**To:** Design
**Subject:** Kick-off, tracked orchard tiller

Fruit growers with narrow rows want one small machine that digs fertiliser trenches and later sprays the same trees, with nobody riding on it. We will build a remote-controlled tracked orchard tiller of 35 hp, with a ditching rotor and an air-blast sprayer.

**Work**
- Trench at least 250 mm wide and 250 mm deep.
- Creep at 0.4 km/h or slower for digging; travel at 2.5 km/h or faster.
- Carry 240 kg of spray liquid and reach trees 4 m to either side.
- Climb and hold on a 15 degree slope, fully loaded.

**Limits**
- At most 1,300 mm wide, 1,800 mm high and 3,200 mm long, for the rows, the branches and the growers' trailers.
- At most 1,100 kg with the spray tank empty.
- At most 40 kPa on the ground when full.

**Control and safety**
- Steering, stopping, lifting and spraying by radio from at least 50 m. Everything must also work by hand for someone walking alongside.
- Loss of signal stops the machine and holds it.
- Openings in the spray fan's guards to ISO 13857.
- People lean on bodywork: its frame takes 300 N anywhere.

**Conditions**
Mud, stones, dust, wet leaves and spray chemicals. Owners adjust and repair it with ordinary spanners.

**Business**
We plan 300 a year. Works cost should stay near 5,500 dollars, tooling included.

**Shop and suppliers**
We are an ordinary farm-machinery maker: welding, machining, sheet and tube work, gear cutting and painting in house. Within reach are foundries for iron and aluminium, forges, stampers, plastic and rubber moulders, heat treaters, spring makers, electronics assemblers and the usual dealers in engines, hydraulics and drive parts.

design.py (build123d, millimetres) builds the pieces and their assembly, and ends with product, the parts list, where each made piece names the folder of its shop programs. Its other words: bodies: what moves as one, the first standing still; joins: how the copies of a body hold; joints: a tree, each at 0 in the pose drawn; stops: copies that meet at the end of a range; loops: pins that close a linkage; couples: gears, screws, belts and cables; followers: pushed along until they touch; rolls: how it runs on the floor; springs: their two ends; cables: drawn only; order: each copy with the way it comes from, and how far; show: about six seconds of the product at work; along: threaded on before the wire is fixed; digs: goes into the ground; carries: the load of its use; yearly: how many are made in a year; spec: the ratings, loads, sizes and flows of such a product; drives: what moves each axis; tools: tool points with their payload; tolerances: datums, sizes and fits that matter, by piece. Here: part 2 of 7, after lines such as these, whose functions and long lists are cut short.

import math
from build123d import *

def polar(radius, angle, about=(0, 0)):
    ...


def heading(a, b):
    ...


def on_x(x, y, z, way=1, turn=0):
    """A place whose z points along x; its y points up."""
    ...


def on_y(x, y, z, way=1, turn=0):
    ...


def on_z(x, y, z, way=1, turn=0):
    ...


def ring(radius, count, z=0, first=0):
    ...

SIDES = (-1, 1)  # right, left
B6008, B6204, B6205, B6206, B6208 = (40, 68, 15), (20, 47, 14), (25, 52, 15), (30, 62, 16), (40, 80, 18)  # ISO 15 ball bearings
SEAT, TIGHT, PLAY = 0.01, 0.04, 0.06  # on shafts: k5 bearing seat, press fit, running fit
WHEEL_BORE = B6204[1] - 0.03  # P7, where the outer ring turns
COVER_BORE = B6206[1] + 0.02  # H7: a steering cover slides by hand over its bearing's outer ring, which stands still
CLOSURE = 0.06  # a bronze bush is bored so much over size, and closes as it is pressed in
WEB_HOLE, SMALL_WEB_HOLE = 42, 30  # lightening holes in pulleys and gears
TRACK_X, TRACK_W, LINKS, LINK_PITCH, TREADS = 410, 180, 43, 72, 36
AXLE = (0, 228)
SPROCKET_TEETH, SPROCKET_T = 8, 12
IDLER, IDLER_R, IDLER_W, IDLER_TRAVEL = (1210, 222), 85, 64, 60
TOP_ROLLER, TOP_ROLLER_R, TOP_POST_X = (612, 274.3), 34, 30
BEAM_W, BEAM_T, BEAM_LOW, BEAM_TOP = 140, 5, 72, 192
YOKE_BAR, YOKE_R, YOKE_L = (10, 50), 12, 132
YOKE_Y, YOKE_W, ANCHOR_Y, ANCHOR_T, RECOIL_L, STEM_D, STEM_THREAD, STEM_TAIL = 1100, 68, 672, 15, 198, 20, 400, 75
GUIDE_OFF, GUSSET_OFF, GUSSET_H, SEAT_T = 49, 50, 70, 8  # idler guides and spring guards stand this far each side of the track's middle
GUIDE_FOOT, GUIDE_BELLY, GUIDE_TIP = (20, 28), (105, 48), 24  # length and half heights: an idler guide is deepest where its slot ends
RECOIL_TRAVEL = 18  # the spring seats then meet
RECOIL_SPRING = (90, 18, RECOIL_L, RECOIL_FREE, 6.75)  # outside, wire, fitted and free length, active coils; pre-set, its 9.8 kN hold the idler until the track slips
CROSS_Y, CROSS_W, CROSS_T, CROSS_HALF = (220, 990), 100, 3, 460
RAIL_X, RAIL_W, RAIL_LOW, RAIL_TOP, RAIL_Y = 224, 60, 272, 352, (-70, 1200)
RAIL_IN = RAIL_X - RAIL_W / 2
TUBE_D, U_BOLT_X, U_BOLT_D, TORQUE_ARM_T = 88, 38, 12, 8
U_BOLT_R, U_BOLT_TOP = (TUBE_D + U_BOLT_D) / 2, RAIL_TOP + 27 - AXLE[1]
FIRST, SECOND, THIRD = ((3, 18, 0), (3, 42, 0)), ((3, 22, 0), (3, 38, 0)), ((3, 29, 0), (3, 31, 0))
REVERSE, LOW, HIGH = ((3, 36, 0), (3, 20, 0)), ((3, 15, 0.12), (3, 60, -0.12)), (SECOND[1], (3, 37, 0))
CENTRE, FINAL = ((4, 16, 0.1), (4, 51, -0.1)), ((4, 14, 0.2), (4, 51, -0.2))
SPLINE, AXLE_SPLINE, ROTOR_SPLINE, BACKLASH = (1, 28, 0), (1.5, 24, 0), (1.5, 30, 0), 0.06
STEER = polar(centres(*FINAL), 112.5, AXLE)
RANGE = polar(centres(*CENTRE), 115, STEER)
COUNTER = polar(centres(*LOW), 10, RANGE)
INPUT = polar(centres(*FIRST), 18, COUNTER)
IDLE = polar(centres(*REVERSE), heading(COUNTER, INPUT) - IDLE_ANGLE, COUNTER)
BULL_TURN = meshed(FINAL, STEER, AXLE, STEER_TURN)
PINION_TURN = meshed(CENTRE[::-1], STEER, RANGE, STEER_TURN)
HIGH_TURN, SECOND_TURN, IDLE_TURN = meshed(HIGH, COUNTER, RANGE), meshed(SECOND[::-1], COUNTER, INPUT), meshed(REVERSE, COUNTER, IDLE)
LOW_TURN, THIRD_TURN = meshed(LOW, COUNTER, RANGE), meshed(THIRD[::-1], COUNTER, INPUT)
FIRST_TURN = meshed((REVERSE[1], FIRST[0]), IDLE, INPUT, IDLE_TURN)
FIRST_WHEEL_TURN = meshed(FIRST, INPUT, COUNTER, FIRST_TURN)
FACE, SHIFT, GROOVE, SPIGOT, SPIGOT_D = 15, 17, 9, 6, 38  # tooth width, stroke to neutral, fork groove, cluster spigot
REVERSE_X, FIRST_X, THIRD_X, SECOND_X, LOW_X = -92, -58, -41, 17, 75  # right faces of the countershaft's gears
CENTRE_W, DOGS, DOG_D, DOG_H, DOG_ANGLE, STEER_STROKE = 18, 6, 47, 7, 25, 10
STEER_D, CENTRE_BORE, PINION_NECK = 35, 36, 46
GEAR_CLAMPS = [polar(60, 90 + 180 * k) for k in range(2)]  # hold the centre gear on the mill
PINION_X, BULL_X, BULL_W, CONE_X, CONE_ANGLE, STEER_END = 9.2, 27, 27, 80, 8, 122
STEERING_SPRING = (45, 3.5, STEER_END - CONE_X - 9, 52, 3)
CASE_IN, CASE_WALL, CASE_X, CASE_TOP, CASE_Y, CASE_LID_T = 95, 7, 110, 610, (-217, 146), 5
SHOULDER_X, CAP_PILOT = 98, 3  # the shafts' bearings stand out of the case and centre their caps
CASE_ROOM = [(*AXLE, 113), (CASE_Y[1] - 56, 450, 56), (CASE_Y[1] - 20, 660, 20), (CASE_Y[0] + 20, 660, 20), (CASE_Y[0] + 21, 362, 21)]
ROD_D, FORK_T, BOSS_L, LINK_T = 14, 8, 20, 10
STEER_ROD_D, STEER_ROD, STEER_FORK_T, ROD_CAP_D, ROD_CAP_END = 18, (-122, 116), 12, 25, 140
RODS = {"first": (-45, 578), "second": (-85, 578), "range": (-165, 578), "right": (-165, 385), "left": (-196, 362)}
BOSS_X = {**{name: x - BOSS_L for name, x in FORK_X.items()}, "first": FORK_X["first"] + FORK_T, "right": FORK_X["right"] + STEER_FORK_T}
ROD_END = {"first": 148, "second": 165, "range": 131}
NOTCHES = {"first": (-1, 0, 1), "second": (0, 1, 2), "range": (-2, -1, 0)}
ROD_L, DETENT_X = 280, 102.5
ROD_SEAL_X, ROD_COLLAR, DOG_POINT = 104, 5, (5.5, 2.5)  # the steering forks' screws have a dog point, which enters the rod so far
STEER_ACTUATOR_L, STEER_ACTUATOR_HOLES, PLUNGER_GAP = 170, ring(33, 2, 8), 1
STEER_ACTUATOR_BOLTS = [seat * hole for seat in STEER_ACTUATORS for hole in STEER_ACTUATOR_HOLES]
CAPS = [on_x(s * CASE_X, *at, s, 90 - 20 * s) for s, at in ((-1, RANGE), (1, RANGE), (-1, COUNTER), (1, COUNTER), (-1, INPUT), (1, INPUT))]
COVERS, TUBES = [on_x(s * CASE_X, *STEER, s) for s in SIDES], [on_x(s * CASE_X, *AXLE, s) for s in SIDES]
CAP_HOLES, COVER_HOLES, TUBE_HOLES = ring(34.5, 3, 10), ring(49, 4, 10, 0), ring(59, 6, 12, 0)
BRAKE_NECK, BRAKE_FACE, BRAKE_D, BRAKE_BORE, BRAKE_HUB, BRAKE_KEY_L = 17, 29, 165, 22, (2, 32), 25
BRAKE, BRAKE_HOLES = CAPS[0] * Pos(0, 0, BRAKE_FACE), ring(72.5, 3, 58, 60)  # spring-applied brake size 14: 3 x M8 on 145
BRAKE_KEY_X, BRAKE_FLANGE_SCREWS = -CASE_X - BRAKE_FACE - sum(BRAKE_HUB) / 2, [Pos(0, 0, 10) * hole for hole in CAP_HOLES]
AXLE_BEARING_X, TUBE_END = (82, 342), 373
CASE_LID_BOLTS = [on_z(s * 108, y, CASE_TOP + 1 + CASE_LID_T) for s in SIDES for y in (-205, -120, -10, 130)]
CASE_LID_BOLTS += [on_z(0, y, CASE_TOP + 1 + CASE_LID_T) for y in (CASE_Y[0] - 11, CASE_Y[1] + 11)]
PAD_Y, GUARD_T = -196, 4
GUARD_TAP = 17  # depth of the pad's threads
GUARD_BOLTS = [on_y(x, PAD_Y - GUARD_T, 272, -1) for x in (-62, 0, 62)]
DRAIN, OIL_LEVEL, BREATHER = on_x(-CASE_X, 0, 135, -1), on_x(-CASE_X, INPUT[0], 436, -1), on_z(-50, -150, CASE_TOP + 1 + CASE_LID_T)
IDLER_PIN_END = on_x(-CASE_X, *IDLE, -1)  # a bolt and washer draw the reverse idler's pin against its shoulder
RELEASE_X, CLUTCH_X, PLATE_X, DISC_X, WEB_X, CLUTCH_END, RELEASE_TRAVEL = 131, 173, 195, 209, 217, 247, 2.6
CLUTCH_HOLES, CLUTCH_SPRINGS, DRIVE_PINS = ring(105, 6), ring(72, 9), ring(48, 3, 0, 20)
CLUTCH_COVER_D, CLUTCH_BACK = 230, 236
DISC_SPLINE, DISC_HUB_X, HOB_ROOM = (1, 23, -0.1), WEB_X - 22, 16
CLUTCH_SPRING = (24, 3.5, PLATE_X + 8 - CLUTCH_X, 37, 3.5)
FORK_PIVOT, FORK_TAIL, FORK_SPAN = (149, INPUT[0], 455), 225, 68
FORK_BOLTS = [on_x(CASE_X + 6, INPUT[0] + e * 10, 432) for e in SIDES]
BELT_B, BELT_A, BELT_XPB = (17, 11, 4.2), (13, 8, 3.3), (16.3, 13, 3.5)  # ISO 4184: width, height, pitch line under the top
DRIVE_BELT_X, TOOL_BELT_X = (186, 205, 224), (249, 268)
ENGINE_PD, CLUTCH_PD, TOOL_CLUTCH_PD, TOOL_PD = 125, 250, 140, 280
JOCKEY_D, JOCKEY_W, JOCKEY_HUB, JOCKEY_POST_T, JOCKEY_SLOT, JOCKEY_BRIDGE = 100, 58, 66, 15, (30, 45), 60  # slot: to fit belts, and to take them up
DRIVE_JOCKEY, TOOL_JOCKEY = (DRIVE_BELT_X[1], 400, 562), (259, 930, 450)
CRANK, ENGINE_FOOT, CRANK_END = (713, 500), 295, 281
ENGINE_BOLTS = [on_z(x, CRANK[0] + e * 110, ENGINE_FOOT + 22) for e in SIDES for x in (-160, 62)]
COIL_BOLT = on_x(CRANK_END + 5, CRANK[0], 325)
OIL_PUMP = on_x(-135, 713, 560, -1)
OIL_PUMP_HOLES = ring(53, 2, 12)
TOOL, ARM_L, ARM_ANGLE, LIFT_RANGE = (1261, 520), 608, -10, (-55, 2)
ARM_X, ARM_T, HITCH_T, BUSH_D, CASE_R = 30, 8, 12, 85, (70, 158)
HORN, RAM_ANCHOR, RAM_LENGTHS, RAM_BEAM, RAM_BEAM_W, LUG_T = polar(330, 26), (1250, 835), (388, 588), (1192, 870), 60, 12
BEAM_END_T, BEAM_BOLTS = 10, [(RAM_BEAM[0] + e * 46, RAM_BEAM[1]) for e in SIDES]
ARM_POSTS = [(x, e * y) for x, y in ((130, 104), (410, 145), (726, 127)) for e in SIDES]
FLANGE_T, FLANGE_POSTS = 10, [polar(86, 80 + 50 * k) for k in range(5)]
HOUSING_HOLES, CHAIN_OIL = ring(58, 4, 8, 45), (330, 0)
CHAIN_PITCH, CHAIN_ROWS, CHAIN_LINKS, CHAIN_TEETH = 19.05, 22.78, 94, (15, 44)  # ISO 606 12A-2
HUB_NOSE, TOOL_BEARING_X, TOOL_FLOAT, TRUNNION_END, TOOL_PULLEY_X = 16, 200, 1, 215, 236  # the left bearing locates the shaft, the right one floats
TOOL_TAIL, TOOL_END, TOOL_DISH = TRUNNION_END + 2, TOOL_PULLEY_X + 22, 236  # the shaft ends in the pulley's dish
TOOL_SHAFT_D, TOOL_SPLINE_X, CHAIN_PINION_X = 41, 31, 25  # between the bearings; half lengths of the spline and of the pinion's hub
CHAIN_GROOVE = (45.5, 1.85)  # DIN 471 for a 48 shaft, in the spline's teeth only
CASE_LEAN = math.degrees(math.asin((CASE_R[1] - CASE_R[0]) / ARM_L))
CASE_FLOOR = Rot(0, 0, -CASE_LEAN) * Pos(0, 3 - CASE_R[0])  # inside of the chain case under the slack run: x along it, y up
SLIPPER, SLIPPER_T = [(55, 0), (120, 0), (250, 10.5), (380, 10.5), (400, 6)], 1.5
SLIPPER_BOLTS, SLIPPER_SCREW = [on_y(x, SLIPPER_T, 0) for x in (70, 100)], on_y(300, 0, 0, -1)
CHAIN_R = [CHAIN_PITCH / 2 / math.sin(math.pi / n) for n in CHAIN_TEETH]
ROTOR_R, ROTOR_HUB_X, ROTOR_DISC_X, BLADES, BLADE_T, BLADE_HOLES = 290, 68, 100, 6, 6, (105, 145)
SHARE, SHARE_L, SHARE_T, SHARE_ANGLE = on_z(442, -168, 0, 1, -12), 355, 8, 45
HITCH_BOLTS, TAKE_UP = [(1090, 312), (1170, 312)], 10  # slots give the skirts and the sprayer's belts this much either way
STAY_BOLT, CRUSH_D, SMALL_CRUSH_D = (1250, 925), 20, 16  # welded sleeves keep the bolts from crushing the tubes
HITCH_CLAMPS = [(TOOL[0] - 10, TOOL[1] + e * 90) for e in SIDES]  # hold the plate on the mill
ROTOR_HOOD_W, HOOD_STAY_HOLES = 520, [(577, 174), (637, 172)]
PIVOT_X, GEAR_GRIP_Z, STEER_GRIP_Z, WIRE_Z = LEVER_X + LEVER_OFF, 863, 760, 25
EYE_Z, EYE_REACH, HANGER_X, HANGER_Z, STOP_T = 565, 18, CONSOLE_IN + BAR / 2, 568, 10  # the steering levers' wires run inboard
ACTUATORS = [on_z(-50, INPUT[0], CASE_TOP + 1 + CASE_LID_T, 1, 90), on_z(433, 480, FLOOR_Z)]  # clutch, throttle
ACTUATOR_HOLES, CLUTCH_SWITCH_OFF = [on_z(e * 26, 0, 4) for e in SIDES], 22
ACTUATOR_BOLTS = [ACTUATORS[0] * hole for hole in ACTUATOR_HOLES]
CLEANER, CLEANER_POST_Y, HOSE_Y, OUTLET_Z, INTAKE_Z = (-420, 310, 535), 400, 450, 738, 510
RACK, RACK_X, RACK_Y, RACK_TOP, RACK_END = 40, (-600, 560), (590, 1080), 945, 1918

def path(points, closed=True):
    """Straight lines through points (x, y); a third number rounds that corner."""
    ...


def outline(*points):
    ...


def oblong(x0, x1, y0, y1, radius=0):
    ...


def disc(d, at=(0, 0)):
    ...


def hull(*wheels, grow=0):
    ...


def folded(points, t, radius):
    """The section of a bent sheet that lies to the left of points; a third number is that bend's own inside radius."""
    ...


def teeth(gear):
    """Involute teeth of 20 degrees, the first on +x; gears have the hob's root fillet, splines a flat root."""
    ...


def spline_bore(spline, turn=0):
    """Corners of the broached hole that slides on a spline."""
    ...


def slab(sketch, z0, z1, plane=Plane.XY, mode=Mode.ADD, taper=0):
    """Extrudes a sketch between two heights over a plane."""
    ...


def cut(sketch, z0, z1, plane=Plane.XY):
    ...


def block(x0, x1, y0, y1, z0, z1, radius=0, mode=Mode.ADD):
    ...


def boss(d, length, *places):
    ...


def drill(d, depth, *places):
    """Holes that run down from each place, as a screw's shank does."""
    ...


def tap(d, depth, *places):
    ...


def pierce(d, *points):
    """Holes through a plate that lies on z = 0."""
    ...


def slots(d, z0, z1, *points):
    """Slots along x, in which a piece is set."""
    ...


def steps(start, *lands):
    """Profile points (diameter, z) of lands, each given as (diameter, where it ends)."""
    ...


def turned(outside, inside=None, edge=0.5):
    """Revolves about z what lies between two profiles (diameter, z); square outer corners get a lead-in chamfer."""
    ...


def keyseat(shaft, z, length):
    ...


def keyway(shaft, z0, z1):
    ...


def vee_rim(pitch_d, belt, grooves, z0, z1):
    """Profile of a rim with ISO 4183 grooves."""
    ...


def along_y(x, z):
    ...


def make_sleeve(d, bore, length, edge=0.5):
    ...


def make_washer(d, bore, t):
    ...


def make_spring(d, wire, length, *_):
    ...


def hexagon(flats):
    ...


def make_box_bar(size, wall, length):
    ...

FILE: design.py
def make_yoke():
    t, width = YOKE_BAR
    half = YOKE_W / 2 + t
    with BuildPart() as yoke:
        slab(folded([(-half, YOKE_L), (-half, 0), (half, 0), (half, YOKE_L)], t, YOKE_R), -width / 2, width / 2)
        drill(13, 2 * half, on_x(half, IDLER[0] - YOKE_Y, 0))
    return yoke.part


def make_tension_stem():
    with BuildPart() as stem:  # threaded from the free end to the cross member; 30 mm beyond the nuts take up a worn track
        turned(steps(0, (STEM_D, YOKE_Y - ANCHOR_Y + STEM_TAIL)), edge=2)
    return stem.part


def make_slide_block():
    return make_sleeve(24, 13, 12)


def make_idler_guide():
    reach = IDLER[0] - CROSS_Y[1] - CROSS_W / 2
    (foot, low), (belly, high), end = GUIDE_FOOT, GUIDE_BELLY, reach + 40
    with BuildPart() as guide:  # its root spans the cross member's height
        slab(outline((0, -low), (foot, -low, 20), (belly, -high, 20), (end, -GUIDE_TIP, 6), (end, GUIDE_TIP, 6), (belly, high, 20), (0, high)), 0, 8)
        cut(oblong(reach - IDLER_TRAVEL - 16, reach + 60, -12.15, 12.15, 12.15), 0, 8)
    return guide.part


def make_spring_anchor():
    with BuildPart() as anchor:
        slab(outline((-56, 0), (56, 0), (56, GUSSET_H, 5), (-56, GUSSET_H, 5)), 0, ANCHOR_T)
        pierce(STEM_D + 0.5, (0, IDLER[1] - BEAM_TOP))
    return anchor.part


def make_spring_seat():
    nose = SEAT_T + (RECOIL_L - RECOIL_TRAVEL) / 2
    with BuildPart() as seat:
        turned(steps(0, (78, SEAT_T), (52, SEAT_T + 16), (32, nose)), steps(0, (STEM_D + 0.5, nose)))
    return seat.part


def make_recoil_spring():
    return make_spring(*RECOIL_SPRING)


def make_spring_guard():
    with BuildPart() as guard:  # also the gusset that takes the anchor's load into the beam
        slab(outline((0, 0), (213, 0), (213, GUSSET_H, 8), (0, GUSSET_H)), -3, 3)
    return guard.part


def make_top_roller_post():
    rise = TOP_ROLLER[1] - BEAM_TOP
    with BuildPart() as post:
        slab(outline((-38, 0), (38, 0), (38, 48), (16, rise + 16, 8), (-16, rise + 16, 8), (-38, 48)), 0, 10)
        pierce(13, (0, rise))
    return post.part


def make_top_roller_stub():
    with BuildPart() as stub:
        turned(steps(0, (24, TOP_POST_X - 7), (20 + SEAT, TOP_POST_X + 8)))
        tap(12, 20, on_z(0, 0, 0, -1))
    return stub.part


def make_top_roller():
    with BuildPart() as roller:
        turned(steps(-11, (2 * TOP_ROLLER_R, 11)), steps(-11, (41, -7), (WHEEL_BORE, 11)))
    return roller.part


def make_u_bolt():
    r = U_BOLT_R
    with BuildPart() as bolt:
        sweep(Pos(0, -r, U_BOLT_TOP) * disc(U_BOLT_D), Plane.YZ * path([(-r, U_BOLT_TOP), (-r, -r, r), (r, -r, r), (r, U_BOLT_TOP)], False))
    return bolt.part


def make_torque_arm():
    reach, low, high = CROSS_Y[0] - CROSS_W / 2 - 5, BEAM_TOP - AXLE[1] - 0.5, RAIL_LOW - AXLE[1] + 0.5
    with BuildPart() as arm:  # its fork takes the axle's reaction to the front cross member
        slab(disc(142), 0, TORQUE_ARM_T)
        slab(outline((0, low - 28), (reach + 45, low - 28, 10), (reach + 45, low, 3), (reach, low, 4), (reach, high, 4), (reach + 45, high, 3),
                     (reach + 45, high + 26, 10), (0, high + 26)), 0, TORQUE_ARM_T)
        pierce(97, (0, 0))
        drill(11, 12, *TUBE_HOLES)
    return arm.part


def make_clamp_plate():
    with BuildPart() as plate:
        block(-56, 56, -68, 68, 0, 10, 10)
        pierce(13, *[(e * U_BOLT_X, f * U_BOLT_R) for e in SIDES for f in SIDES])
    return plate.part


# ---------------------------------------------------------------- transaxle, inside

CASE_BORES, RIM_LOW = [(90, AXLE), (80, STEER), *[(B6205[1], at) for at in (RANGE, COUNTER, INPUT)]], CASE_TOP - 24
ROD_BORES = [(ROD_D if name in NOTCHES else ROD_CAP_D, at) for name, at in RODS.items()]
CASE_BOSSES = [(AXLE, 142), (STEER, 120), (RANGE, 88), (COUNTER, 92), (INPUT, 92), (IDLE, 40), ((INPUT[0], 432), 46), ((0, DRAIN.position.Z), 30)]
ROD_BOSSES = [(RODS["right"], 44), (RODS["left"], 44), *[(tuple(bolt.position)[1:], 26) for bolt in STEER_ACTUATOR_BOLTS]]


def guard_pad():
    for s in SIDES:
        slab(oblong(PAD_Y - 25, -120, 252, 300, 4), 0, s * 80, Plane.YZ, taper=1.1)


def case_outside(stock=0):
    """The casting's outer form, drafted from the parting on x = 0; stock lies on the faces that are machined."""
    rim = oblong(CASE_Y[0] - 23, CASE_Y[1] + 23, RIM_LOW, CASE_TOP + 3 + stock, 3)
    wall = hull(*CASE_ROOM, grow=CASE_WALL + 1) & oblong(-400, 400, 0, CASE_TOP - 10)
    guard_pad()
    for s in SIDES:
        slab(wall.face(), 0, s * (CASE_IN + CASE_WALL), Plane.YZ, taper=1.1)
        slab(rim, 0, s * 119, Plane.YZ, taper=1.1)
        for at, d, extra in [(*faced, stock) for faced in CASE_BOSSES + ROD_BOSSES] + [(RODS[name], 32, 0) for name in NOTCHES]:
            with Locations(on_x(s * CASE_IN, *at, s)):
                Cone(d / 2 + 2, d / 2, CASE_X - CASE_IN + extra, align=(Align.CENTER, Align.CENTER, Align.MIN))


def case_room():
    with BuildPart() as room:
        slab(hull(*CASE_ROOM), -CASE_IN, CASE_IN, Plane.YZ)
        fillet([edge for face in room.faces().filter_by(Axis.X) for edge in face.edges()], 4)
    return room.part


def make_gear_case():
    with BuildPart() as case:
        case_outside()
        add(case_room(), mode=Mode.SUBTRACT)
        block(-200, 200, -300, 300, CASE_TOP, CASE_TOP + 20, mode=Mode.SUBTRACT)  # lid face
        block(-90, 90, PAD_Y - 30, PAD_Y, 245, 301, mode=Mode.SUBTRACT)  # guard face
        for d, at in CASE_BORES + ROD_BORES:
            drill(d, 2 * CASE_X, on_x(CASE_X, *at))
        drill(16, 16, IDLER_PIN_END, DRAIN, OIL_LEVEL)
        drill(8, 23, *STEER_ACTUATOR_BOLTS)
        drill(8, 26, *[cap * hole for cap in CAPS for hole in CAP_HOLES], *[cover * hole for cover in COVERS for hole in COVER_HOLES], *FORK_BOLTS)
        drill(10, 28, *[tube * hole for tube in TUBES for hole in TUBE_HOLES])
        drill(10, CASE_TOP - RODS["first"][1], *[on_z(DETENT_X, RODS[name][0], CASE_TOP) for name in NOTCHES])
        tap(8, 19, *CASE_LID_BOLTS)
        tap(10, GUARD_T + GUARD_TAP, *GUARD_BOLTS)
    return case.part


def make_case_lid():
    with BuildPart() as lid:
        block(-119, 119, CASE_Y[0] - 22, CASE_Y[1] + 22, CASE_TOP + 1, CASE_TOP + 1 + CASE_LID_T, 8)
        drill(9, CASE_LID_T, *CASE_LID_BOLTS)
        drill(16, CASE_LID_T, BREATHER)
        drill(6, CASE_LID_T + 4, *ACTUATOR_BOLTS)
    return lid.part


def make_lid_gasket():
    with BuildPart() as gasket:
        block(-119, 119, CASE_Y[0] - 20, CASE_Y[1] + 20, CASE_TOP, CASE_TOP + 1, 8)
        cut(oblong(-CASE_IN, CASE_IN, *CASE_Y, 6), CASE_TOP, CASE_TOP + 1)
        drill(9, 10, *CASE_LID_BOLTS)
    return gasket.part


def make_screw_plug():
    with BuildPart() as plug:  # DIN 910 M16 x 1.5
        turned(steps(-12, (16, 0), (21, 3)), edge=0)
        slab(hexagon(17), 3, 9)
    return plug.part


def make_breather():
    with BuildPart() as breather:
        add(make_screw_plug())
        turned(steps(9, (10, 14), (20, 24)), edge=1)
        drill(5, 30, on_z(0, 0, -12, -1))
        drill(2, 10, on_x(5, 0, 11.5))
    return breather.part


def make_bearing_cap():
    with BuildPart() as cap:
        turned(steps(0, (86, 10)), steps(0, (B6205[1], CAP_PILOT + 0.2), (46, 5), (0, 10)))
        drill(9, 10, *CAP_HOLES)
    return cap.part


def seal_bore(end):
    """The pilot on a shaft bearing, and behind it the seat of a DIN 3760 seal 25 x 40."""
    return steps(0, (B6205[1], CAP_PILOT + 0.2), (40, CAP_PILOT + 7.5), (28, end))


def make_input_cap():
    with BuildPart() as cap:
        turned(steps(0, (86, 10), (50, 12)), seal_bore(12))
        drill(9, 10, *CAP_HOLES)
    return cap.part


def make_brake_flange():
    with BuildPart() as flange:
        turned(steps(0, (86, BRAKE_NECK), (BRAKE_D, BRAKE_FACE)), seal_bore(BRAKE_FACE))
        drill(9, BRAKE_FACE, *BRAKE_FLANGE_SCREWS)
        drill(14, 9, *[Pos(0, 0, 9) * screw for screw in BRAKE_FLANGE_SCREWS])
        drill(8, 58, *BRAKE_HOLES)
    return flange.part


def make_brake_body():
    with BuildPart() as brake:  # friction plate, armature, springs and magnet in one
        turned(steps(0, (BRAKE_D, 58), (120, 66)), steps(0, (60, 2), (126, 12), (48, 66)), 1)
        boss(10, 60, on_x(BRAKE_D / 2 - 2, 0, 42))  # hand release, for towing
        drill(9, 58, *BRAKE_HOLES)
    return brake.part


def make_brake_rotor():
    low, high = BRAKE_HUB
    with BuildPart() as rotor:
        turned(steps(low, (47.8, low + 0.1), (124, 11.9), (47.8, high)), steps(low, (BRAKE_BORE, high)))
        keyway(BRAKE_BORE, low, high)
    return rotor.part


def brake_cone(x):
    """Diameter of the steering pinion's cone, x from its shoulder."""
    return 74 - 2 * x * math.tan(math.radians(CONE_ANGLE))


def make_steering_cover():
    shoulder, seat = CONE_X + STEER_STROKE - CASE_X, STEER_END + B6206[2] - CASE_X
    with BuildPart() as cover:
        turned(steps(-14, (80 - PLAY, 0), (116, 10), (76, 35)),
               [(brake_cone(-14 - shoulder), -14), (brake_cone(1 - shoulder), 1), *steps(1, (COVER_BORE, seat), (50, seat + 2), (0, 35))])
        drill(9, 10, *COVER_HOLES)
    return cover.part


def make_axle_tube():
    inner, outer, end = AXLE_BEARING_X[0] - CASE_X, AXLE_BEARING_X[1] - CASE_X, TUBE_END - CASE_X
    with BuildPart() as tube:
        turned(steps(inner, (90 - PLAY, 0), (140, 12), (TUBE_D, outer - 10)) + steps(outer - 6, (96, end)),
               steps(inner, (80, inner + 18), (71, outer), (80, outer + 18), (83.5, outer + 20.65), (80, end)))  # DIN 472 groove
        drill(11, 12, *TUBE_HOLES)
    return tube.part


def make_half_shaft():
    end = TRACK_X + SPROCKET_T / 2 - 0.5
    with BuildPart() as shaft:
        turned(steps(2, (32, 72), (40 + SEAT, AXLE_BEARING_X[0] + 18), (48, AXLE_BEARING_X[1]), (40 + SEAT, 384), (32, end)))
        for z0, z1 in ((3, 56), (400, end - 0.5)):
            slab(teeth(AXLE_SPLINE), z0, z1)
        tap(16, 30, on_z(0, 0, end))
    return shaft.part


def make_centre_sleeve():
    return make_sleeve(47, 39.2, 2 * BULL_X - 0.2)


def make_axle_spacer():
    return make_sleeve(48, 40.1, AXLE_BEARING_X[0] - BULL_X - BULL_W)


def make_seal_sleeve():
    return make_sleeve(50, 40.1, TRACK_X - SPROCKET_T / 2 - AXLE_BEARING_X[1] - B6208[2])


def make_splined_gear(gear, turn=0, width=FACE, hub=None, socket=None, spline=SPLINE):
    """Teeth from z = 0 to width, on a hub; socket is the place of the recess for a mate's spigot."""
    with BuildPart() as wheel:
        slab(teeth(gear), 0, width)
        if hub:
            turned(hub)
        if socket:
            drill(SPIGOT_D, SPIGOT, socket)
        cut(outline(*spline_bore(spline, turn)), -40, 60)
    return wheel.part


def make_bull_gear():
    with BuildPart() as gear:
        add(make_splined_gear(FINAL[1], BULL_TURN, BULL_W, spline=AXLE_SPLINE))
        pierce(WEB_HOLE, *[polar(62, 30 + 60 * k) for k in range(6)])
    return gear.part


def make_first_slider():
    return make_splined_gear(FIRST[0], FIRST_TURN, hub=steps(1, (37, FACE + GROOVE), (45, FACE + GROOVE + 3)))


def make_second_slider():
    return make_splined_gear(SECOND[0], SECOND_TURN, hub=steps(0.2 - GROOVE - SPIGOT, (SPIGOT_D + TIGHT, -GROOVE), (42, 1)))


def make_third_slider():
    return make_splined_gear(THIRD[0], THIRD_TURN, socket=on_z(0, 0, FACE))


def make_high_slider():
    return make_splined_gear(HIGH[1], HIGH_TURN, hub=steps(1, (42, FACE + GROOVE), (SPIGOT_D + TIGHT, FACE + GROOVE + SPIGOT - 0.2)))


def make_low_slider():
    return make_splined_gear(LOW[1], LOW_TURN, socket=on_z(0, 0, 0, -1))


def make_reverse_wheel():
    return make_splined_gear(REVERSE[0], hub=steps(-SHOULDER_X - REVERSE_X, (38, FIRST_X - REVERSE_X)))


def make_first_wheel():
    return make_splined_gear(FIRST[1], FIRST_WHEEL_TURN, hub=steps(1, (38, THIRD_X - FIRST_X)))


def make_second_wheel():
    return make_splined_gear(SECOND[1])


def make_third_wheel():
    return make_splined_gear(THIRD[1])


def make_range_pinion():
    return make_splined_gear(CENTRE[0], PINION_TURN, CENTRE_W)


def make_gear_spacer():
    return make_sleeve(37, 30.2, SECOND_X - THIRD_X - FACE)


def make_reverse_idler():
    with BuildPart() as idler:
        slab(teeth(REVERSE[1]), 0, FACE)
        pierce(20, (0, 0))
    return idler.part


def make_idler_pin():
    with BuildPart() as pin:
        turned(steps(1 - CASE_X, (16 + 2 * SEAT, -CASE_IN), (20 - PLAY, REVERSE_X + FACE + 0.2), (27, REVERSE_X + FACE + 4)))
        tap(8, 12, on_z(0, 0, 1 - CASE_X, -1))
    return pin.part


def make_idler_washer():
    return make_washer(30, 20.3, REVERSE_X + CASE_IN)


def dogs(z0, z1, first):
    for k in range(DOGS):
        rim = [polar(DOG_D / 2, first + k * 360 / DOGS + e * DOG_ANGLE / 2) for e in (-1, 0, 1)]
        hub = [polar(5, first + k * 360 / DOGS + e * DOG_ANGLE / 2) for e in (1, -1)]
        slab(Face(Wire([Edge.make_three_point_arc(*rim), *path([rim[2], *hub, rim[0]], False).edges()])), z0, z1)


def make_centre_gear():
    with BuildPart() as gear:
        slab(teeth(CENTRE[1]), -CENTRE_W / 2, CENTRE_W / 2)
        dogs(-CENTRE_W / 2 - DOG_H, CENTRE_W / 2 + DOG_H, 180 / DOGS)
        pierce(CENTRE_BORE, (0, 0))
        pierce(8, *GEAR_CLAMPS)
        pierce(WEB_HOLE, *[polar(62, 180 * k + 30 * e) for k in range(2) for e in SIDES])
    return gear.part


def make_steering_pinion():
    with BuildPart() as pinion:
        turned(steps(PINION_X + DOG_H + 1, (PINION_NECK, CONE_X)) + [(brake_cone(0), CONE_X), (brake_cone(18), CONE_X + 18)])
        slab(teeth(FINAL[0]), PINION_X + DOG_H, BULL_X + BULL_W)
        dogs(PINION_X, PINION_X + DOG_H, 0)
        drill(STEER_D, 100, on_z(0, 0, CONE_X + 18))
        drill(STEERING_SPRING[0] + 3, 12, on_z(0, 0, CONE_X + 18))  # spring seat
    return pinion.part


def make_steering_spring():
    return make_spring(*STEERING_SPRING)


def make_steering_shaft():
    end, seat = STEER_END + B6206[2], B6206[0] + SEAT
    with BuildPart() as shaft:
        turned(steps(-end, (seat, 3 - STEER_END), (STEER_D - PLAY, -CENTRE_W / 2), (CENTRE_BORE + TIGHT, CENTRE_W / 2), (STEER_D - PLAY, STEER_END - 3),
                     (seat, end)))
    return shaft.part


def make_range_shaft():
    shoulder, end = (-CASE_X - BRAKE_FACE - z for z in BRAKE_HUB)
    with BuildPart() as shaft:
        turned(steps(end + 0.5, (BRAKE_BORE - SEAT, shoulder), (25 + SEAT, CASE_X + CAP_PILOT)))
        slab(teeth(SPLINE), -SHOULDER_X, SHOULDER_X)
        keyseat(BRAKE_BORE, BRAKE_KEY_X, BRAKE_KEY_L)
        tap(10, 20, on_z(0, 0, end + 0.5, -1))
        for s in SIDES:
            cut(disc(40) - disc(28.6), s * CENTRE_W / 2, s * (CENTRE_W / 2 + 1.6))  # DIN 471 groove
    return shaft.part


def make_countershaft():
    with BuildPart() as shaft:
        turned(steps(-CASE_X - CAP_PILOT, (25 + SEAT, LOW_X + 1), (32, SHOULDER_X), (25 + SEAT, CASE_X + CAP_PILOT)))
        slab(teeth(SPLINE), -SHOULDER_X, LOW_X - 25)
        slab(teeth(LOW[0]), LOW_X, LOW_X + FACE + 1)
    return shaft.part


def make_input_shaft():
    with BuildPart() as shaft:
        turned(steps(-CASE_X - CAP_PILOT, (25 + SEAT, CASE_X + 10), (25 - PLAY, DISC_HUB_X - HOB_ROOM), (20 + SEAT, CLUTCH_END - 0.5)))
        slab(teeth(SPLINE), -SHOULDER_X, SHOULDER_X)
        slab(teeth(DISC_SPLINE), DISC_HUB_X, WEB_X + 2)
        tap(10, 22, on_z(0, 0, CLUTCH_END - 0.5))
    return shaft.part


def make_fork(rod, shaft, neck, knee=None, clear=None, t=FORK_T, d=ROD_D, half=32, corner=8):
    """A fork about its rod's axis; it drops onto the neck from above."""
    spine = [(y - RODS[rod][0], z - RODS[rod][1]) for y, z in (RODS[rod], *([knee] if knee else []), shaft)]
    y, z = spine[-1]
    with BuildPart() as fork:
        slab(disc(d + 18), 0, t)
        for a, b in zip(spine, spine[1:]):
            slab(hull((*a, d - 3), (*b, d - 3)), 0, t)
        slab(outline((y - half, z - 10, 8), (y + half, z - 10, 8), (y + half, z + 32, corner), (y - half, z + 32, corner)), 0, t)
        cut(hull((y, z, neck / 2), (y, z - 40, neck / 2), grow=0.2), 0, t)
        if clear:
            cut(disc(clear[2], (clear[0] - RODS[rod][0], clear[1] - RODS[rod][1])), 0, t)
        pierce(d + 0.5, (0, 0))
    return fork.part


def make_first_fork():
    return make_fork("first", INPUT, 37, (INPUT[0], 578), (*COUNTER, 136))


def make_second_fork():
    return make_fork("second", INPUT, 42, (-60, 540))


def make_range_fork():
    return make_fork("range", RANGE, 42)


def make_right_fork():
    return make_fork("right", STEER, PINION_NECK, t=STEER_FORK_T, d=STEER_ROD_D, half=34, corner=20)


def make_left_fork():
    return make_fork("left", STEER, PINION_NECK, t=STEER_FORK_T, d=STEER_ROD_D, half=34, corner=20)


def make_fork_boss(d=ROD_D):
    with BuildPart() as hub:
        turned(steps(0, (d + 18, BOSS_L)), steps(0, (d + 0.1, BOSS_L)))
        drill(8, d / 2 + 9, on_y(0, d / 2 + 9, BOSS_L / 2))
    return hub.part


def make_steering_boss():
    return make_fork_boss(STEER_ROD_D)


def make_shift_rod(name):
    d, end = ROD_D - PLAY, ROD_END[name]
    notches = [p for k in NOTCHES[name] for p in ((d, DETENT_X + k * SHIFT - 3), (d - 3.6, DETENT_X + k * SHIFT - 1.2), (d - 3.6, DETENT_X + k * SHIFT + 1.2),
                                                  (d, DETENT_X + k * SHIFT + 3))]
    with BuildPart() as rod:
        turned([(d, end - ROD_L), *notches, (d, end)])
        tap(8, 18, on_z(0, 0, end))
    return rod.part


def make_first_rail():
    return make_shift_rod("first")


def make_second_rail():
    return make_shift_rod("second")


def make_range_rail():
    return make_shift_rod("range")


def make_steering_rod():
    with BuildPart() as rod:
        turned(steps(STEER_ROD[0], (STEER_ROD_D - PLAY, STEER_ROD[1])))
        tap(6, 10, on_z(0, 0, STEER_ROD[1]))  # for the stud on the wire's end
        drill(DOG_POINT[0] + 0.1, DOG_POINT[1], on_y(0, STEER_ROD_D / 2, BOSS_X["left"] + BOSS_L / 2))
    return rod.part


def rod_bore(end):
    """Bears a steering rod; the groove is that of an ISO 3601 O-ring 17.5 x 2."""
    bore = STEER_ROD_D + CLOSURE
    return steps(CASE_IN, (bore, ROD_SEAL_X - 1.3), (21.2, ROD_SEAL_X + 1.35), (bore, end))


def make_rod_cap():
    with BuildPart() as cap:
        turned(steps(CASE_IN, (ROD_CAP_D + 2 * TIGHT, CASE_X), (32, ROD_CAP_END)), rod_bore(ROD_CAP_END - 10) + steps(ROD_CAP_END - 10, (0, ROD_CAP_END)), 0.3)
        drill(8, 10, on_z(0, 0, ROD_CAP_END))
    return cap.part


def make_rod_bush():
    with BuildPart() as bush:  # its collar centres the steering actuator
        turned(steps(CASE_IN, (ROD_CAP_D + 2 * TIGHT, CASE_X), (32, CASE_X + ROD_COLLAR)), rod_bore(CASE_X + ROD_COLLAR), 0.3)
    return bush.part


def make_steering_actuator():
    ear = STEER_ACTUATOR_HOLES[0].position.X
    with BuildPart() as body:
        slab(hull((-ear, 0, 10), (0, -1, 20), (ear, 0, 10), (0, 1, 20)), 0, 8)
        turned(steps(7, (42, STEER_ACTUATOR_L)), edge=1)
        drill(32.1, ROD_COLLAR + 0.2, on_z(0, 0, 0, -1))
        drill(20.2, 90, on_z(0, 0, 0, -1))
        drill(9, 8, *STEER_ACTUATOR_HOLES)
    return body.part


def make_steering_plunger():
    with BuildPart() as plunger:
        turned(steps(PLUNGER_GAP - STEER_ROD[0] - CASE_X, (16, 30), (20, 90)))
    return plunger.part


def make_plunger_body():
    with BuildPart() as body:
        turned(steps(-23, (10, 0)), steps(-23, (0, -8), (6.1, 0)), 0)
        cut(hexagon(5), -23, -19)
    return body.part


def make_plunger_ball():
    with BuildPart() as ball:
        with Locations((0, 0, -1)):
            Sphere(3)
    return ball.part


def make_underguard():
    with BuildPart() as guard:
        slab(folded([(PAD_Y - GUARD_T, 296), (PAD_Y - GUARD_T, 238), (-112, 170), (-112, 138)], GUARD_T, 4), -88, 88, Plane.YZ)
        drill(11, GUARD_T, *GUARD_BOLTS)
    return guard.part


def make_guard_foot():
    return make_washer(30, 0, 42)

# ---------------------------------------------------------------- clutch and engine

def make_clutch_pulley():
    lip = CLUTCH_X - 3  # centres the cover
    with BuildPart() as pulley:
        turned(vee_rim(CLUTCH_PD, BELT_B, DRIVE_BELT_X, lip, CLUTCH_BACK) + steps(CLUTCH_BACK, (70, CLUTCH_END + 3)),
               steps(lip, (CLUTCH_COVER_D + 0.3, CLUTCH_X), (196, WEB_X), (WHEEL_BORE, CLUTCH_END), (41, CLUTCH_END + 3)))
        drill(6.6, CLUTCH_BACK - CLUTCH_X, *[Pos(0, 0, CLUTCH_BACK) * hole for hole in CLUTCH_HOLES])
    return pulley.part


def make_clutch_disc():
    with BuildPart() as lining:
        turned(steps(DISC_HUB_X, (40, DISC_X), (184, WEB_X)))
        for z in (DISC_X, WEB_X - 2.5):
            cut(disc(124) - disc(40), z, z + 2.5)  # the web between hub and linings
        cut(outline(*spline_bore(DISC_SPLINE)), DISC_HUB_X, WEB_X)
    return lining.part


def make_pressure_plate():
    with BuildPart() as plate:
        turned(steps(RELEASE_X - 5, (40 + SEAT, RELEASE_X - 1.85), (37.5, RELEASE_X), (40 + SEAT, RELEASE_X + 15), (46, 182), (60, PLATE_X), (184, DISC_X)),
               steps(RELEASE_X - 5, (33, 190), (44, DISC_X)))
        drill(25, 8, *[on_z(*tuple(seat.position)[:2], PLATE_X, -1) for seat in CLUTCH_SPRINGS])
        drill(10, DISC_X - PLATE_X, *[Pos(0, 0, DISC_X) * pin for pin in DRIVE_PINS])
    return plate.part


def make_clutch_spring():
    return make_spring(*CLUTCH_SPRING)


def make_clutch_cover():
    with BuildPart() as cover:
        slab(disc(CLUTCH_COVER_D), -6, 0)
        pierce(70, (0, 0))
        drill(6, 6, *CLUTCH_HOLES)
        drill(10.3, 6, *DRIVE_PINS)
    return cover.part


def make_clutch_fork():
    rise = INPUT[1] - FORK_PIVOT[2]
    with BuildPart() as fork:
        half = [(24, 9), (24, 16, 4), (66, rise - 25, 20), (66, rise + 25, 20), (11, FORK_TAIL + 12, 6)]
        slab(outline(*half, *[(-x, *rest) for x, *rest in half[::-1]]), -3, 9)
        half = [(36, rise - 37, 20), (36, rise - 14), (29, rise - 7), (29, rise + 7), (36, rise + 14), (36, rise + 37, 20)]  # two lugs press the release bearing
        cut(outline(*half, *[(-x, *rest) for x, *rest in half[::-1]]), -3, 9)
        pierce(6, (0, FORK_TAIL), (0, ACTUATORS[0].position.Z + WIRE_Z - FORK_PIVOT[2]))  # the hand lever's wire and the actuator's
    return fork.part


def make_fork_hub():
    return make_sleeve(18, 10.2, FORK_SPAN - 13)


def make_fork_bracket():
    x, y, z = FORK_PIVOT
    with BuildPart() as bracket:
        slab(folded([(x + 12, y + FORK_SPAN / 2), (CASE_X, y + FORK_SPAN / 2), (CASE_X, y - FORK_SPAN / 2), (x + 12, y - FORK_SPAN / 2)], 6, 10),
             z - 36, z + 13)
        drill(9, 6, *FORK_BOLTS)
        drill(10.2, FORK_SPAN, on_y(x, y + FORK_SPAN / 2, z))
    return bracket.part


def make_fork_wire_stop():
    rise = FORK_PIVOT[2] + FORK_TAIL - ACTUATORS[0].position.Z
    with BuildPart() as stop:
        slab(outline((-40, 0), (25, 0), (10, rise + 11, 6), (-10, rise + 11, 6), (-40, WIRE_Z + 13, 10)), -STOP_T, 0)
        pierce(8, (0, rise))
        pierce(10, (0, WIRE_Z))
        pierce(12, (-CLUTCH_SWITCH_OFF, WIRE_Z))
    return stop.part


def make_clutch_switch():
    with BuildPart() as switch:
        turned(steps(-42, (12, 5), (20, 32)), steps(-42, (6.2, -15), (0, 32)), 0)
        slab(hexagon(17), 0, 5)  # lock nut
    return switch.part


def make_switch_plunger():
    with BuildPart() as plunger:
        turned(steps(-61, (6, -26)), edge=1.5)
    return plunger.part


def make_wire_stop():
    with BuildPart() as stop:  # the Bowden sleeve ends here
        slab(outline((-12, 0), (12, 0), (10, WIRE_Z + 11, 6), (-10, WIRE_Z + 11, 6)), -STOP_T, 0)
        pierce(8, (0, WIRE_Z))
    return stop.part


def jockey_slot(way):
    """The slot about a jockey's axle, and the thread for the screw that pushes from the side that way names."""
    ends = sorted((way * JOCKEY_SLOT[0], -way * JOCKEY_SLOT[1]))
    cut(hull(*[(0, y, 9.5) for y in ends]), 0, JOCKEY_POST_T)
    drill(8, JOCKEY_BRIDGE, on_y(0, way * JOCKEY_BRIDGE, JOCKEY_POST_T / 2, way))


def make_drive_jockey_post():
    foot = RAIL_TOP - DRIVE_JOCKEY[2]
    with BuildPart() as post:
        slab(outline((-40, foot), (40, foot), (25, JOCKEY_BRIDGE, 8), (-25, JOCKEY_BRIDGE, 8)), 0, JOCKEY_POST_T)
        jockey_slot(1)
    return post.part


def make_tool_jockey_post():
    foot = RAIL_LOW + 18 - TOOL_JOCKEY[2]
    with BuildPart() as post:
        block(-35, 35, foot, JOCKEY_SLOT[1] + 25, 0, JOCKEY_POST_T, 8)
        cut(oblong(-14, 14, foot - 10, -JOCKEY_BRIDGE, 3), 0, JOCKEY_POST_T)  # room for the screw
        jockey_slot(-1)
    return post.part


def make_jockey_wheel():
    with BuildPart() as wheel:
        turned(steps(-JOCKEY_W / 2, (JOCKEY_D, JOCKEY_W / 2)), steps(-JOCKEY_W / 2, (JOCKEY_D - 6, -12), (34.2, 12), (JOCKEY_D - 6, JOCKEY_W / 2)))
    return wheel.part


def make_jockey_spacer():
    return make_sleeve(30, 18, TOOL_JOCKEY[0] - JOCKEY_HUB / 2 - RAIL_IN, 0)


def make_pulley(pitch_d, belt, grooves, z0, z1, shaft, hub=0, holes=None):
    """holes: the diameter of six lightening holes, and the radius that they stand on."""
    with BuildPart() as pulley:
        turned(vee_rim(pitch_d, belt, grooves, z0, z1) + (steps(z1, (66, z1 + hub)) if hub else []), steps(z0, (shaft, z1 + hub)))
        keyway(shaft, z0, z1 + hub)
        if holes:
            drill(holes[0], z1 - z0, *ring(holes[1], 6, z1, 30))
    return pulley.part


def make_engine_pulley():
    return make_pulley(ENGINE_PD, BELT_B, DRIVE_BELT_X, CLUTCH_X, TOOL_PULLEY_X, 35)


def make_tool_clutch():
    with BuildPart() as clutch:
        add(make_pulley(TOOL_CLUTCH_PD, BELT_XPB, TOOL_BELT_X, TOOL_PULLEY_X, CRANK_END, 35))
        cut(disc(92.4) - disc(49.6), CRANK_END - 20, CRANK_END)
    return clutch.part


def make_clutch_coil():
    drop = COIL_BOLT.position.Z - CRANK[1]
    with BuildPart() as coil:  # the field coil stands still on its torque arm
        slab(disc(92), CRANK_END - 19.8, CRANK_END + 1)
        slab(hull((0, 0, 46), (0, drop, 12)), CRANK_END + 1, COIL_BOLT.position.X)
        slab(disc(20, (0, drop)), RAIL_X + RAIL_W / 2, CRANK_END + 1)
        cut(disc(50), 0, COIL_BOLT.position.X)
        cut(disc(9, (0, drop)), 0, COIL_BOLT.position.X)
    return coil.part


def make_engine_block():
    y, z = CRANK
    with BuildPart() as engine:
        slab(oblong(y - 150, y + 175, ENGINE_FOOT + 10, z + 150, 45), -135, 38, Plane.YZ)  # crankcase
        block(-180, 80, y - 145, y + 145, ENGINE_FOOT, ENGINE_FOOT + 22, 12)  # feet
        for bolt in ENGINE_BOLTS:
            cut(oblong(-7.5, 7.5, -22, 22, 7.5), -22, 0, Plane(bolt))
        slab(oblong(-80, 80, -88, 88, 25), y - 360, y - 140, along_y(-48, z))  # cylinder
        slab(oblong(-86, 86, -92, 92, 18), y - 450, y - 360, along_y(-48, z))  # head
        slab(oblong(-62, 62, -66, 66, 30), y - 515, y - 450, along_y(-48, z))  # rocker cover
        block(-132, 10, y - 400, y - 140, z + 80, z + 280, 12)  # radiator on the water jacket, and its pressure cap
        for k in range(16):
            block(0, 10, y - 385, y - 155, z + 102 + 10 * k, z + 108 + 10 * k, mode=Mode.SUBTRACT)  # fins
        boss(70, 16, on_z(-48, y - 310, z + 280))
        boss(225, 45, on_x(-130, y - 270, z + 168, -1))  # its fan draws from the body's open right side
        cut(disc(210, (y - 270, z + 168)) - disc(90, (y - 270, z + 168)), -175, -140, Plane.YZ)
        boss(90, 44, on_x(38, y, z))  # main bearing housing
        drill(60.1, 60, on_x(82, y, z))
        boss(95, 190, on_x(-110, y + 170, z + 165))  # starter
        boss(48, 100, on_x(-60, y + 120, z + 210))
        block(-175, -130, y - 200, y - 140, z - 10, z + 70, 8)  # injection pump with governor and stop solenoid
        boss(48, 130, on_x(-125, HOSE_Y, INTAKE_Z, -1))  # inlet
        drill(40, 100, on_x(-255, HOSE_Y, INTAKE_Z, -1))
        boss(44, 82, on_x(35, y - 405, z + 60))  # exhaust pipe, silencer and tail pipe
        boss(40, 80, on_z(95, y - 405, z + 60))
        boss(110, 230, on_y(95, y - 460, z + 180))
        slab((disc(128) - disc(125)) & oblong(-64, 64, 0, 64), y - 460, y - 230, along_y(95, z + 180))  # heat shield
        boss(12, 12, *[on_z(95, y - 345 + e * 90, z + 231) for e in SIDES])
        boss(36, 450, on_z(95, y - 270, z + 140, -1))
        drill(50.1, 8, OIL_PUMP)  # take-off from the timing gears
        tap(8, 30, *[OIL_PUMP * hole for hole in OIL_PUMP_HOLES])
    return engine.part


def make_crankshaft():
    with BuildPart() as crank:
        turned(steps(24, (60, 85), (400, 160), (70, CLUTCH_X), (35, CRANK_END - 0.5)), edge=1)
        cut(disc(310) - disc(120), 140, 160)
        keyseat(35, 228, 80)
        tap(12, 30, on_z(0, 0, CRANK_END - 0.5))
    return crank.part


def make_oil_pump():
    with BuildPart() as pump:
        slab(hull((-53, 0, 14), (0, -6, 40), (53, 0, 14), (0, 6, 40)), 0, 12)
        slab(disc(50), -6, 0)
        block(-36, 36, -48, 48, 12, 92, 20)
        boss(24, 14, *[on_y(0, e * 48, 52, e) for e in SIDES])  # G3/8 ports
        drill(9, 12, *OIL_PUMP_HOLES)
    return pump.part


# ---------------------------------------------------------------- tool lift and ditcher

def make_hitch_plate():
    (y, z), (beam_y, beam_z) = TOOL, RAM_BEAM
    with BuildPart() as plate:
        slab(outline((1060, RAIL_LOW, 8), (1200, RAIL_LOW, 20), (y + 72, z - 45, 40), (y + 72, z + 45, 40), (y + 32, z + 120, 60), (y + 32, RACK_TOP - 2, 8),
                     (y - 54, RACK_TOP - 2, 20),
                     (beam_y - 66, beam_z + 25, 20), (beam_y - 66, beam_z - 30, 40), (y - 60, z + 120, 60), (y - 80, z - 60, 60),
                     (1060, RAIL_TOP, 8)), 0, HITCH_T)
        pierce(BUSH_D, TOOL)
        pierce(13, *BEAM_BOLTS, *HITCH_BOLTS)
        slots(13, 0, HITCH_T, STAY_BOLT)
        pierce(6.6, *HITCH_CLAMPS)
    return plate.part


def make_ram_beam():
    return make_box_bar(RAM_BEAM_W, 5, 2 * (RAIL_IN - HITCH_T - BEAM_END_T))


def make_beam_end():
    y, z = RAM_BEAM
    with BuildPart() as end:
        block(y - 64, y + 64, z - 33, z + 33, 0, BEAM_END_T, 8)
        pierce(13, *BEAM_BOLTS, RAM_BEAM)  # the middle hole vents the beam
    return end.part


def make_ram_lug():
    (y, z), half = RAM_BEAM, RAM_BEAM_W / 2
    with BuildPart() as lug:
        slab(hull((*RAM_ANCHOR, 28), (y, z, half - 1)), 0, LUG_T)
        cut(oblong(y - half, y + half, z - half, z + half), 0, LUG_T)
        pierce(25.3, RAM_ANCHOR)
    return lug.part


def make_pivot_bush():
    with BuildPart() as bush:
        turned(steps(RAIL_IN - HITCH_T - 3.7, (98, RAIL_IN - HITCH_T), (BUSH_D + 2 * TIGHT, RAIL_IN)), steps(RAIL_IN - HITCH_T - 3.7, (75 + CLOSURE, RAIL_IN)))
    return bush.part


def make_trunnion():
    shoulder = RAIL_IN - HITCH_T - 4
    with BuildPart() as trunnion:
        turned(steps(ARM_X, (72, ARM_X + ARM_T), (84, ARM_X + 35), (76, shoulder - 12), (84, shoulder), (74.9, TRUNNION_END)),
               steps(ARM_X, (56, TOOL_BEARING_X - B6206[2]), (B6206[1], TOOL_BEARING_X), (65, TOOL_BEARING_X + 2.15), (B6206[1], TRUNNION_END)))  # DIN 472 groove
    return trunnion.part


def make_lift_arm():
    with BuildPart() as arm:
        slab(hull((0, 0, 100), (ARM_L, 0, 190), (*HORN, 36)), 0, ARM_T)
        pierce(72.5, (0, 0))
        pierce(90.4, (ARM_L, 0))
        pierce(25.3, HORN)
        pierce(9, *ARM_POSTS, *FLANGE_POSTS)
        pierce(16, CHAIN_OIL)
        pierce(8, *HOOD_STAY_HOLES)
        drill(8, ARM_T, *[Pos(ARM_L, 0) * hole for hole in HOUSING_HOLES])
    return arm.part


def make_trunnion_flange():
    with BuildPart() as flange:
        slab(disc(200), 0, FLANGE_T)
        pierce(84.25, (0, 0))
        pierce(9, *FLANGE_POSTS)
    return flange.part


def make_share():
    with BuildPart() as share:  # slits the ridge between the two cutters ahead of the chain case
        slab(outline((0, 0), (SHARE_L, 0), (SHARE_L, 18, 5), (225, 60, 20), (170, 35, 60), (0, 22, 5)), 0, SHARE_T)
        cut(outline((0, 1), polar(2 * SHARE_T, SHARE_ANGLE, (0, 1)), (0, 2 * SHARE_T)), 0, SHARE_L, Plane.YZ)  # cutting edge
    return share.part


def make_chain_wall():
    wheels = (0, 0, CASE_R[0]), (ARM_L, 0, CASE_R[1])
    with BuildPart() as wall:
        slab(hull(*wheels), -ARM_X, ARM_X)
        cut(hull(*wheels, grow=-3), -ARM_X, ARM_X)
        cut(Rot(0, 0, CASE_LEAN) * oblong(200, 201, 0, 200), -ARM_X, ARM_X)  # seam
        drill(6.6, 6, *[CASE_FLOOR * bolt for bolt in SLIPPER_BOLTS])
        drill(SMALL_CRUSH_D + 0.25, 3, CASE_FLOOR * SLIPPER_SCREW * Pos(0, 0, 3))
    return wall.part


def make_chain_slipper():
    with BuildPart() as slipper:  # a screw bends this leaf up against the slack run as the chain wears
        slab(folded(SLIPPER, SLIPPER_T, 6), -25, 25)
        drill(6.6, SLIPPER_T, *SLIPPER_BOLTS)
    return slipper.part


def make_post(d, length, thread):
    with BuildPart() as post:
        turned(steps(0, (d, length)))
        tap(thread, 2 * thread, on_z(0, 0, 0, -1), on_z(0, 0, length))
    return post.part


def make_arm_post():
    return make_post(17, 2 * ARM_X, 8)


def make_tool_shaft():
    start, end, shoulder = 0.5 - TOOL_TAIL, TOOL_END - 0.5, TOOL_BEARING_X - B6206[2]
    with BuildPart() as shaft:
        turned(steps(start, (30 + SEAT, -shoulder - TOOL_FLOAT), (TOOL_SHAFT_D, shoulder), (30 + SEAT, TRUNNION_END))
               + steps(TRUNNION_END + 8, (25, end)))  # a cone leads the left bearing onto its seat
        slab(teeth(ROTOR_SPLINE), -TOOL_SPLINE_X, TOOL_SPLINE_X)
        slab(teeth(SPLINE), TOOL_PULLEY_X - 3, end - 0.5)
        tap(12, 30, on_z(0, 0, start, -1), on_z(0, 0, end))
        for s in SIDES:
            cut(disc(60) - disc(CHAIN_GROOVE[0]), s * CHAIN_PINION_X, s * (CHAIN_PINION_X + CHAIN_GROOVE[1]))
    return shaft.part


def make_short_tool_spacer():
    return make_sleeve(40, 30.1, TOOL_PULLEY_X - TOOL_BEARING_X)


def make_end_spacer():
    return make_sleeve(40, 30.1, TOOL_TAIL - TOOL_BEARING_X - TOOL_FLOAT)


def make_tool_pulley():
    with BuildPart() as pulley:
        turned(vee_rim(TOOL_PD, BELT_XPB, TOOL_BELT_X, TOOL_PULLEY_X, CRANK_END), steps(TOOL_PULLEY_X, (24, TOOL_END), (TOOL_DISH, CRANK_END)))
        cut(outline(*spline_bore(SPLINE)), TOOL_PULLEY_X, TOOL_END)
        drill(WEB_HOLE, TOOL_END - TOOL_PULLEY_X, *ring(82, 8, TOOL_END, 22.5))
    return pulley.part


def chain_pins():
    """The rollers' places, clockwise from the top of the small sprocket."""
    lean = math.degrees(math.asin((CHAIN_R[1] - CHAIN_R[0]) / ARM_L))
    wraps = [CHAIN_TEETH[0] * (0.5 - lean / 180), CHAIN_TEETH[1] * (0.5 + lean / 180)]
    run = (CHAIN_LINKS - sum(wraps)) / 2
    step, pins = ARM_L * math.cos(math.radians(lean)) / run, []
    for k in range(CHAIN_LINKS):
        if k < run:
            pins.append(polar(k * step, lean, polar(CHAIN_R[0], 90 + lean)))
        elif k < run + wraps[1]:
            pins.append(polar(CHAIN_R[1], 90 + lean - (k - run) * 360 / CHAIN_TEETH[1], (ARM_L, 0)))
        elif k < 2 * run + wraps[1]:
            pins.append(polar((k - run - wraps[1]) * step, 180 - lean, polar(CHAIN_R[1], -90 - lean, (ARM_L, 0))))
        else:
            pins.append(polar(CHAIN_R[0], -90 - lean - (k - 2 * run - wraps[1]) * 360 / CHAIN_TEETH[0]))
    return pins


def make_chain():
    wheels = (0, 0, CHAIN_R[0]), (ARM_L, 0, CHAIN_R[1])
    with BuildPart() as chain:
        for z0, z1 in ((-22.7, -17.7), (-5.1, 5.1), (17.7, 22.7)):
            slab(hull(*wheels, grow=9) - hull(*wheels, grow=-9), z0, z1)
        boss(11.9, 49.8, *[on_z(*pin, -24.9) for pin in chain_pins()])
    return chain.part


def make_chain_wheel(k, hub, nose, half, first_gap):
    with BuildPart() as wheel:
        with BuildSketch(*[Plane.XY.offset(s * CHAIN_ROWS / 2) for s in SIDES]):
            Circle(CHAIN_R[k] + 4)
            with PolarLocations(CHAIN_R[k], CHAIN_TEETH[k], first_gap):
                add(hull((0, 0, 6.1), (9, 0, 9.5)), mode=Mode.SUBTRACT)
        extrude(amount=5.85, both=True)
        slab(disc(hub), 2 - half, half - 2)
        slab(disc(nose), -half, half)  # bears on the circlips or the inner rings only
        cut(outline(*spline_bore(ROTOR_SPLINE)), -half, half)
    return wheel.part


def make_chain_pinion():
    return make_chain_wheel(0, 68, 62, CHAIN_PINION_X, heading((0, 0), chain_pins()[0]))


def make_rotor_chain_wheel():
    return make_chain_wheel(1, 80, 52, ARM_X, heading((ARM_L, 0), chain_pins()[CHAIN_LINKS // 2]))


def make_rotor_shaft():
    end, seat = ROTOR_DISC_X + HUB_NOSE - 0.5, ROTOR_HUB_X - 12
    with BuildPart() as shaft:
        turned(steps(-end, (32, -seat), (40 + SEAT, 0.5 - ARM_X), (41, ARM_X - 0.5), (40 + SEAT, seat), (32, end)))
        slab(teeth(ROTOR_SPLINE), 1.5 - ARM_X, ARM_X - 1.5)
        for s in SIDES:
            slab(teeth(AXLE_SPLINE), s * (ROTOR_HUB_X + 4), s * (end - 0.5))
            tap(12, 30, on_z(0, 0, s * end, s))
    return shaft.part


def make_rotor_sleeve():
    return make_sleeve(50, 40.1, ROTOR_HUB_X - ARM_X - B6208[2])


def make_rotor_housing():
    with BuildPart() as housing:
        turned(steps(-ARM_T, (90, 0), (138, 8), (92, 28)), steps(-ARM_T, (B6208[1], B6208[2] - ARM_T), (68, 28)))  # seat of a DIN 3760 seal 50 x 68
        drill(9, 8, *HOUSING_HOLES)
    return housing.part
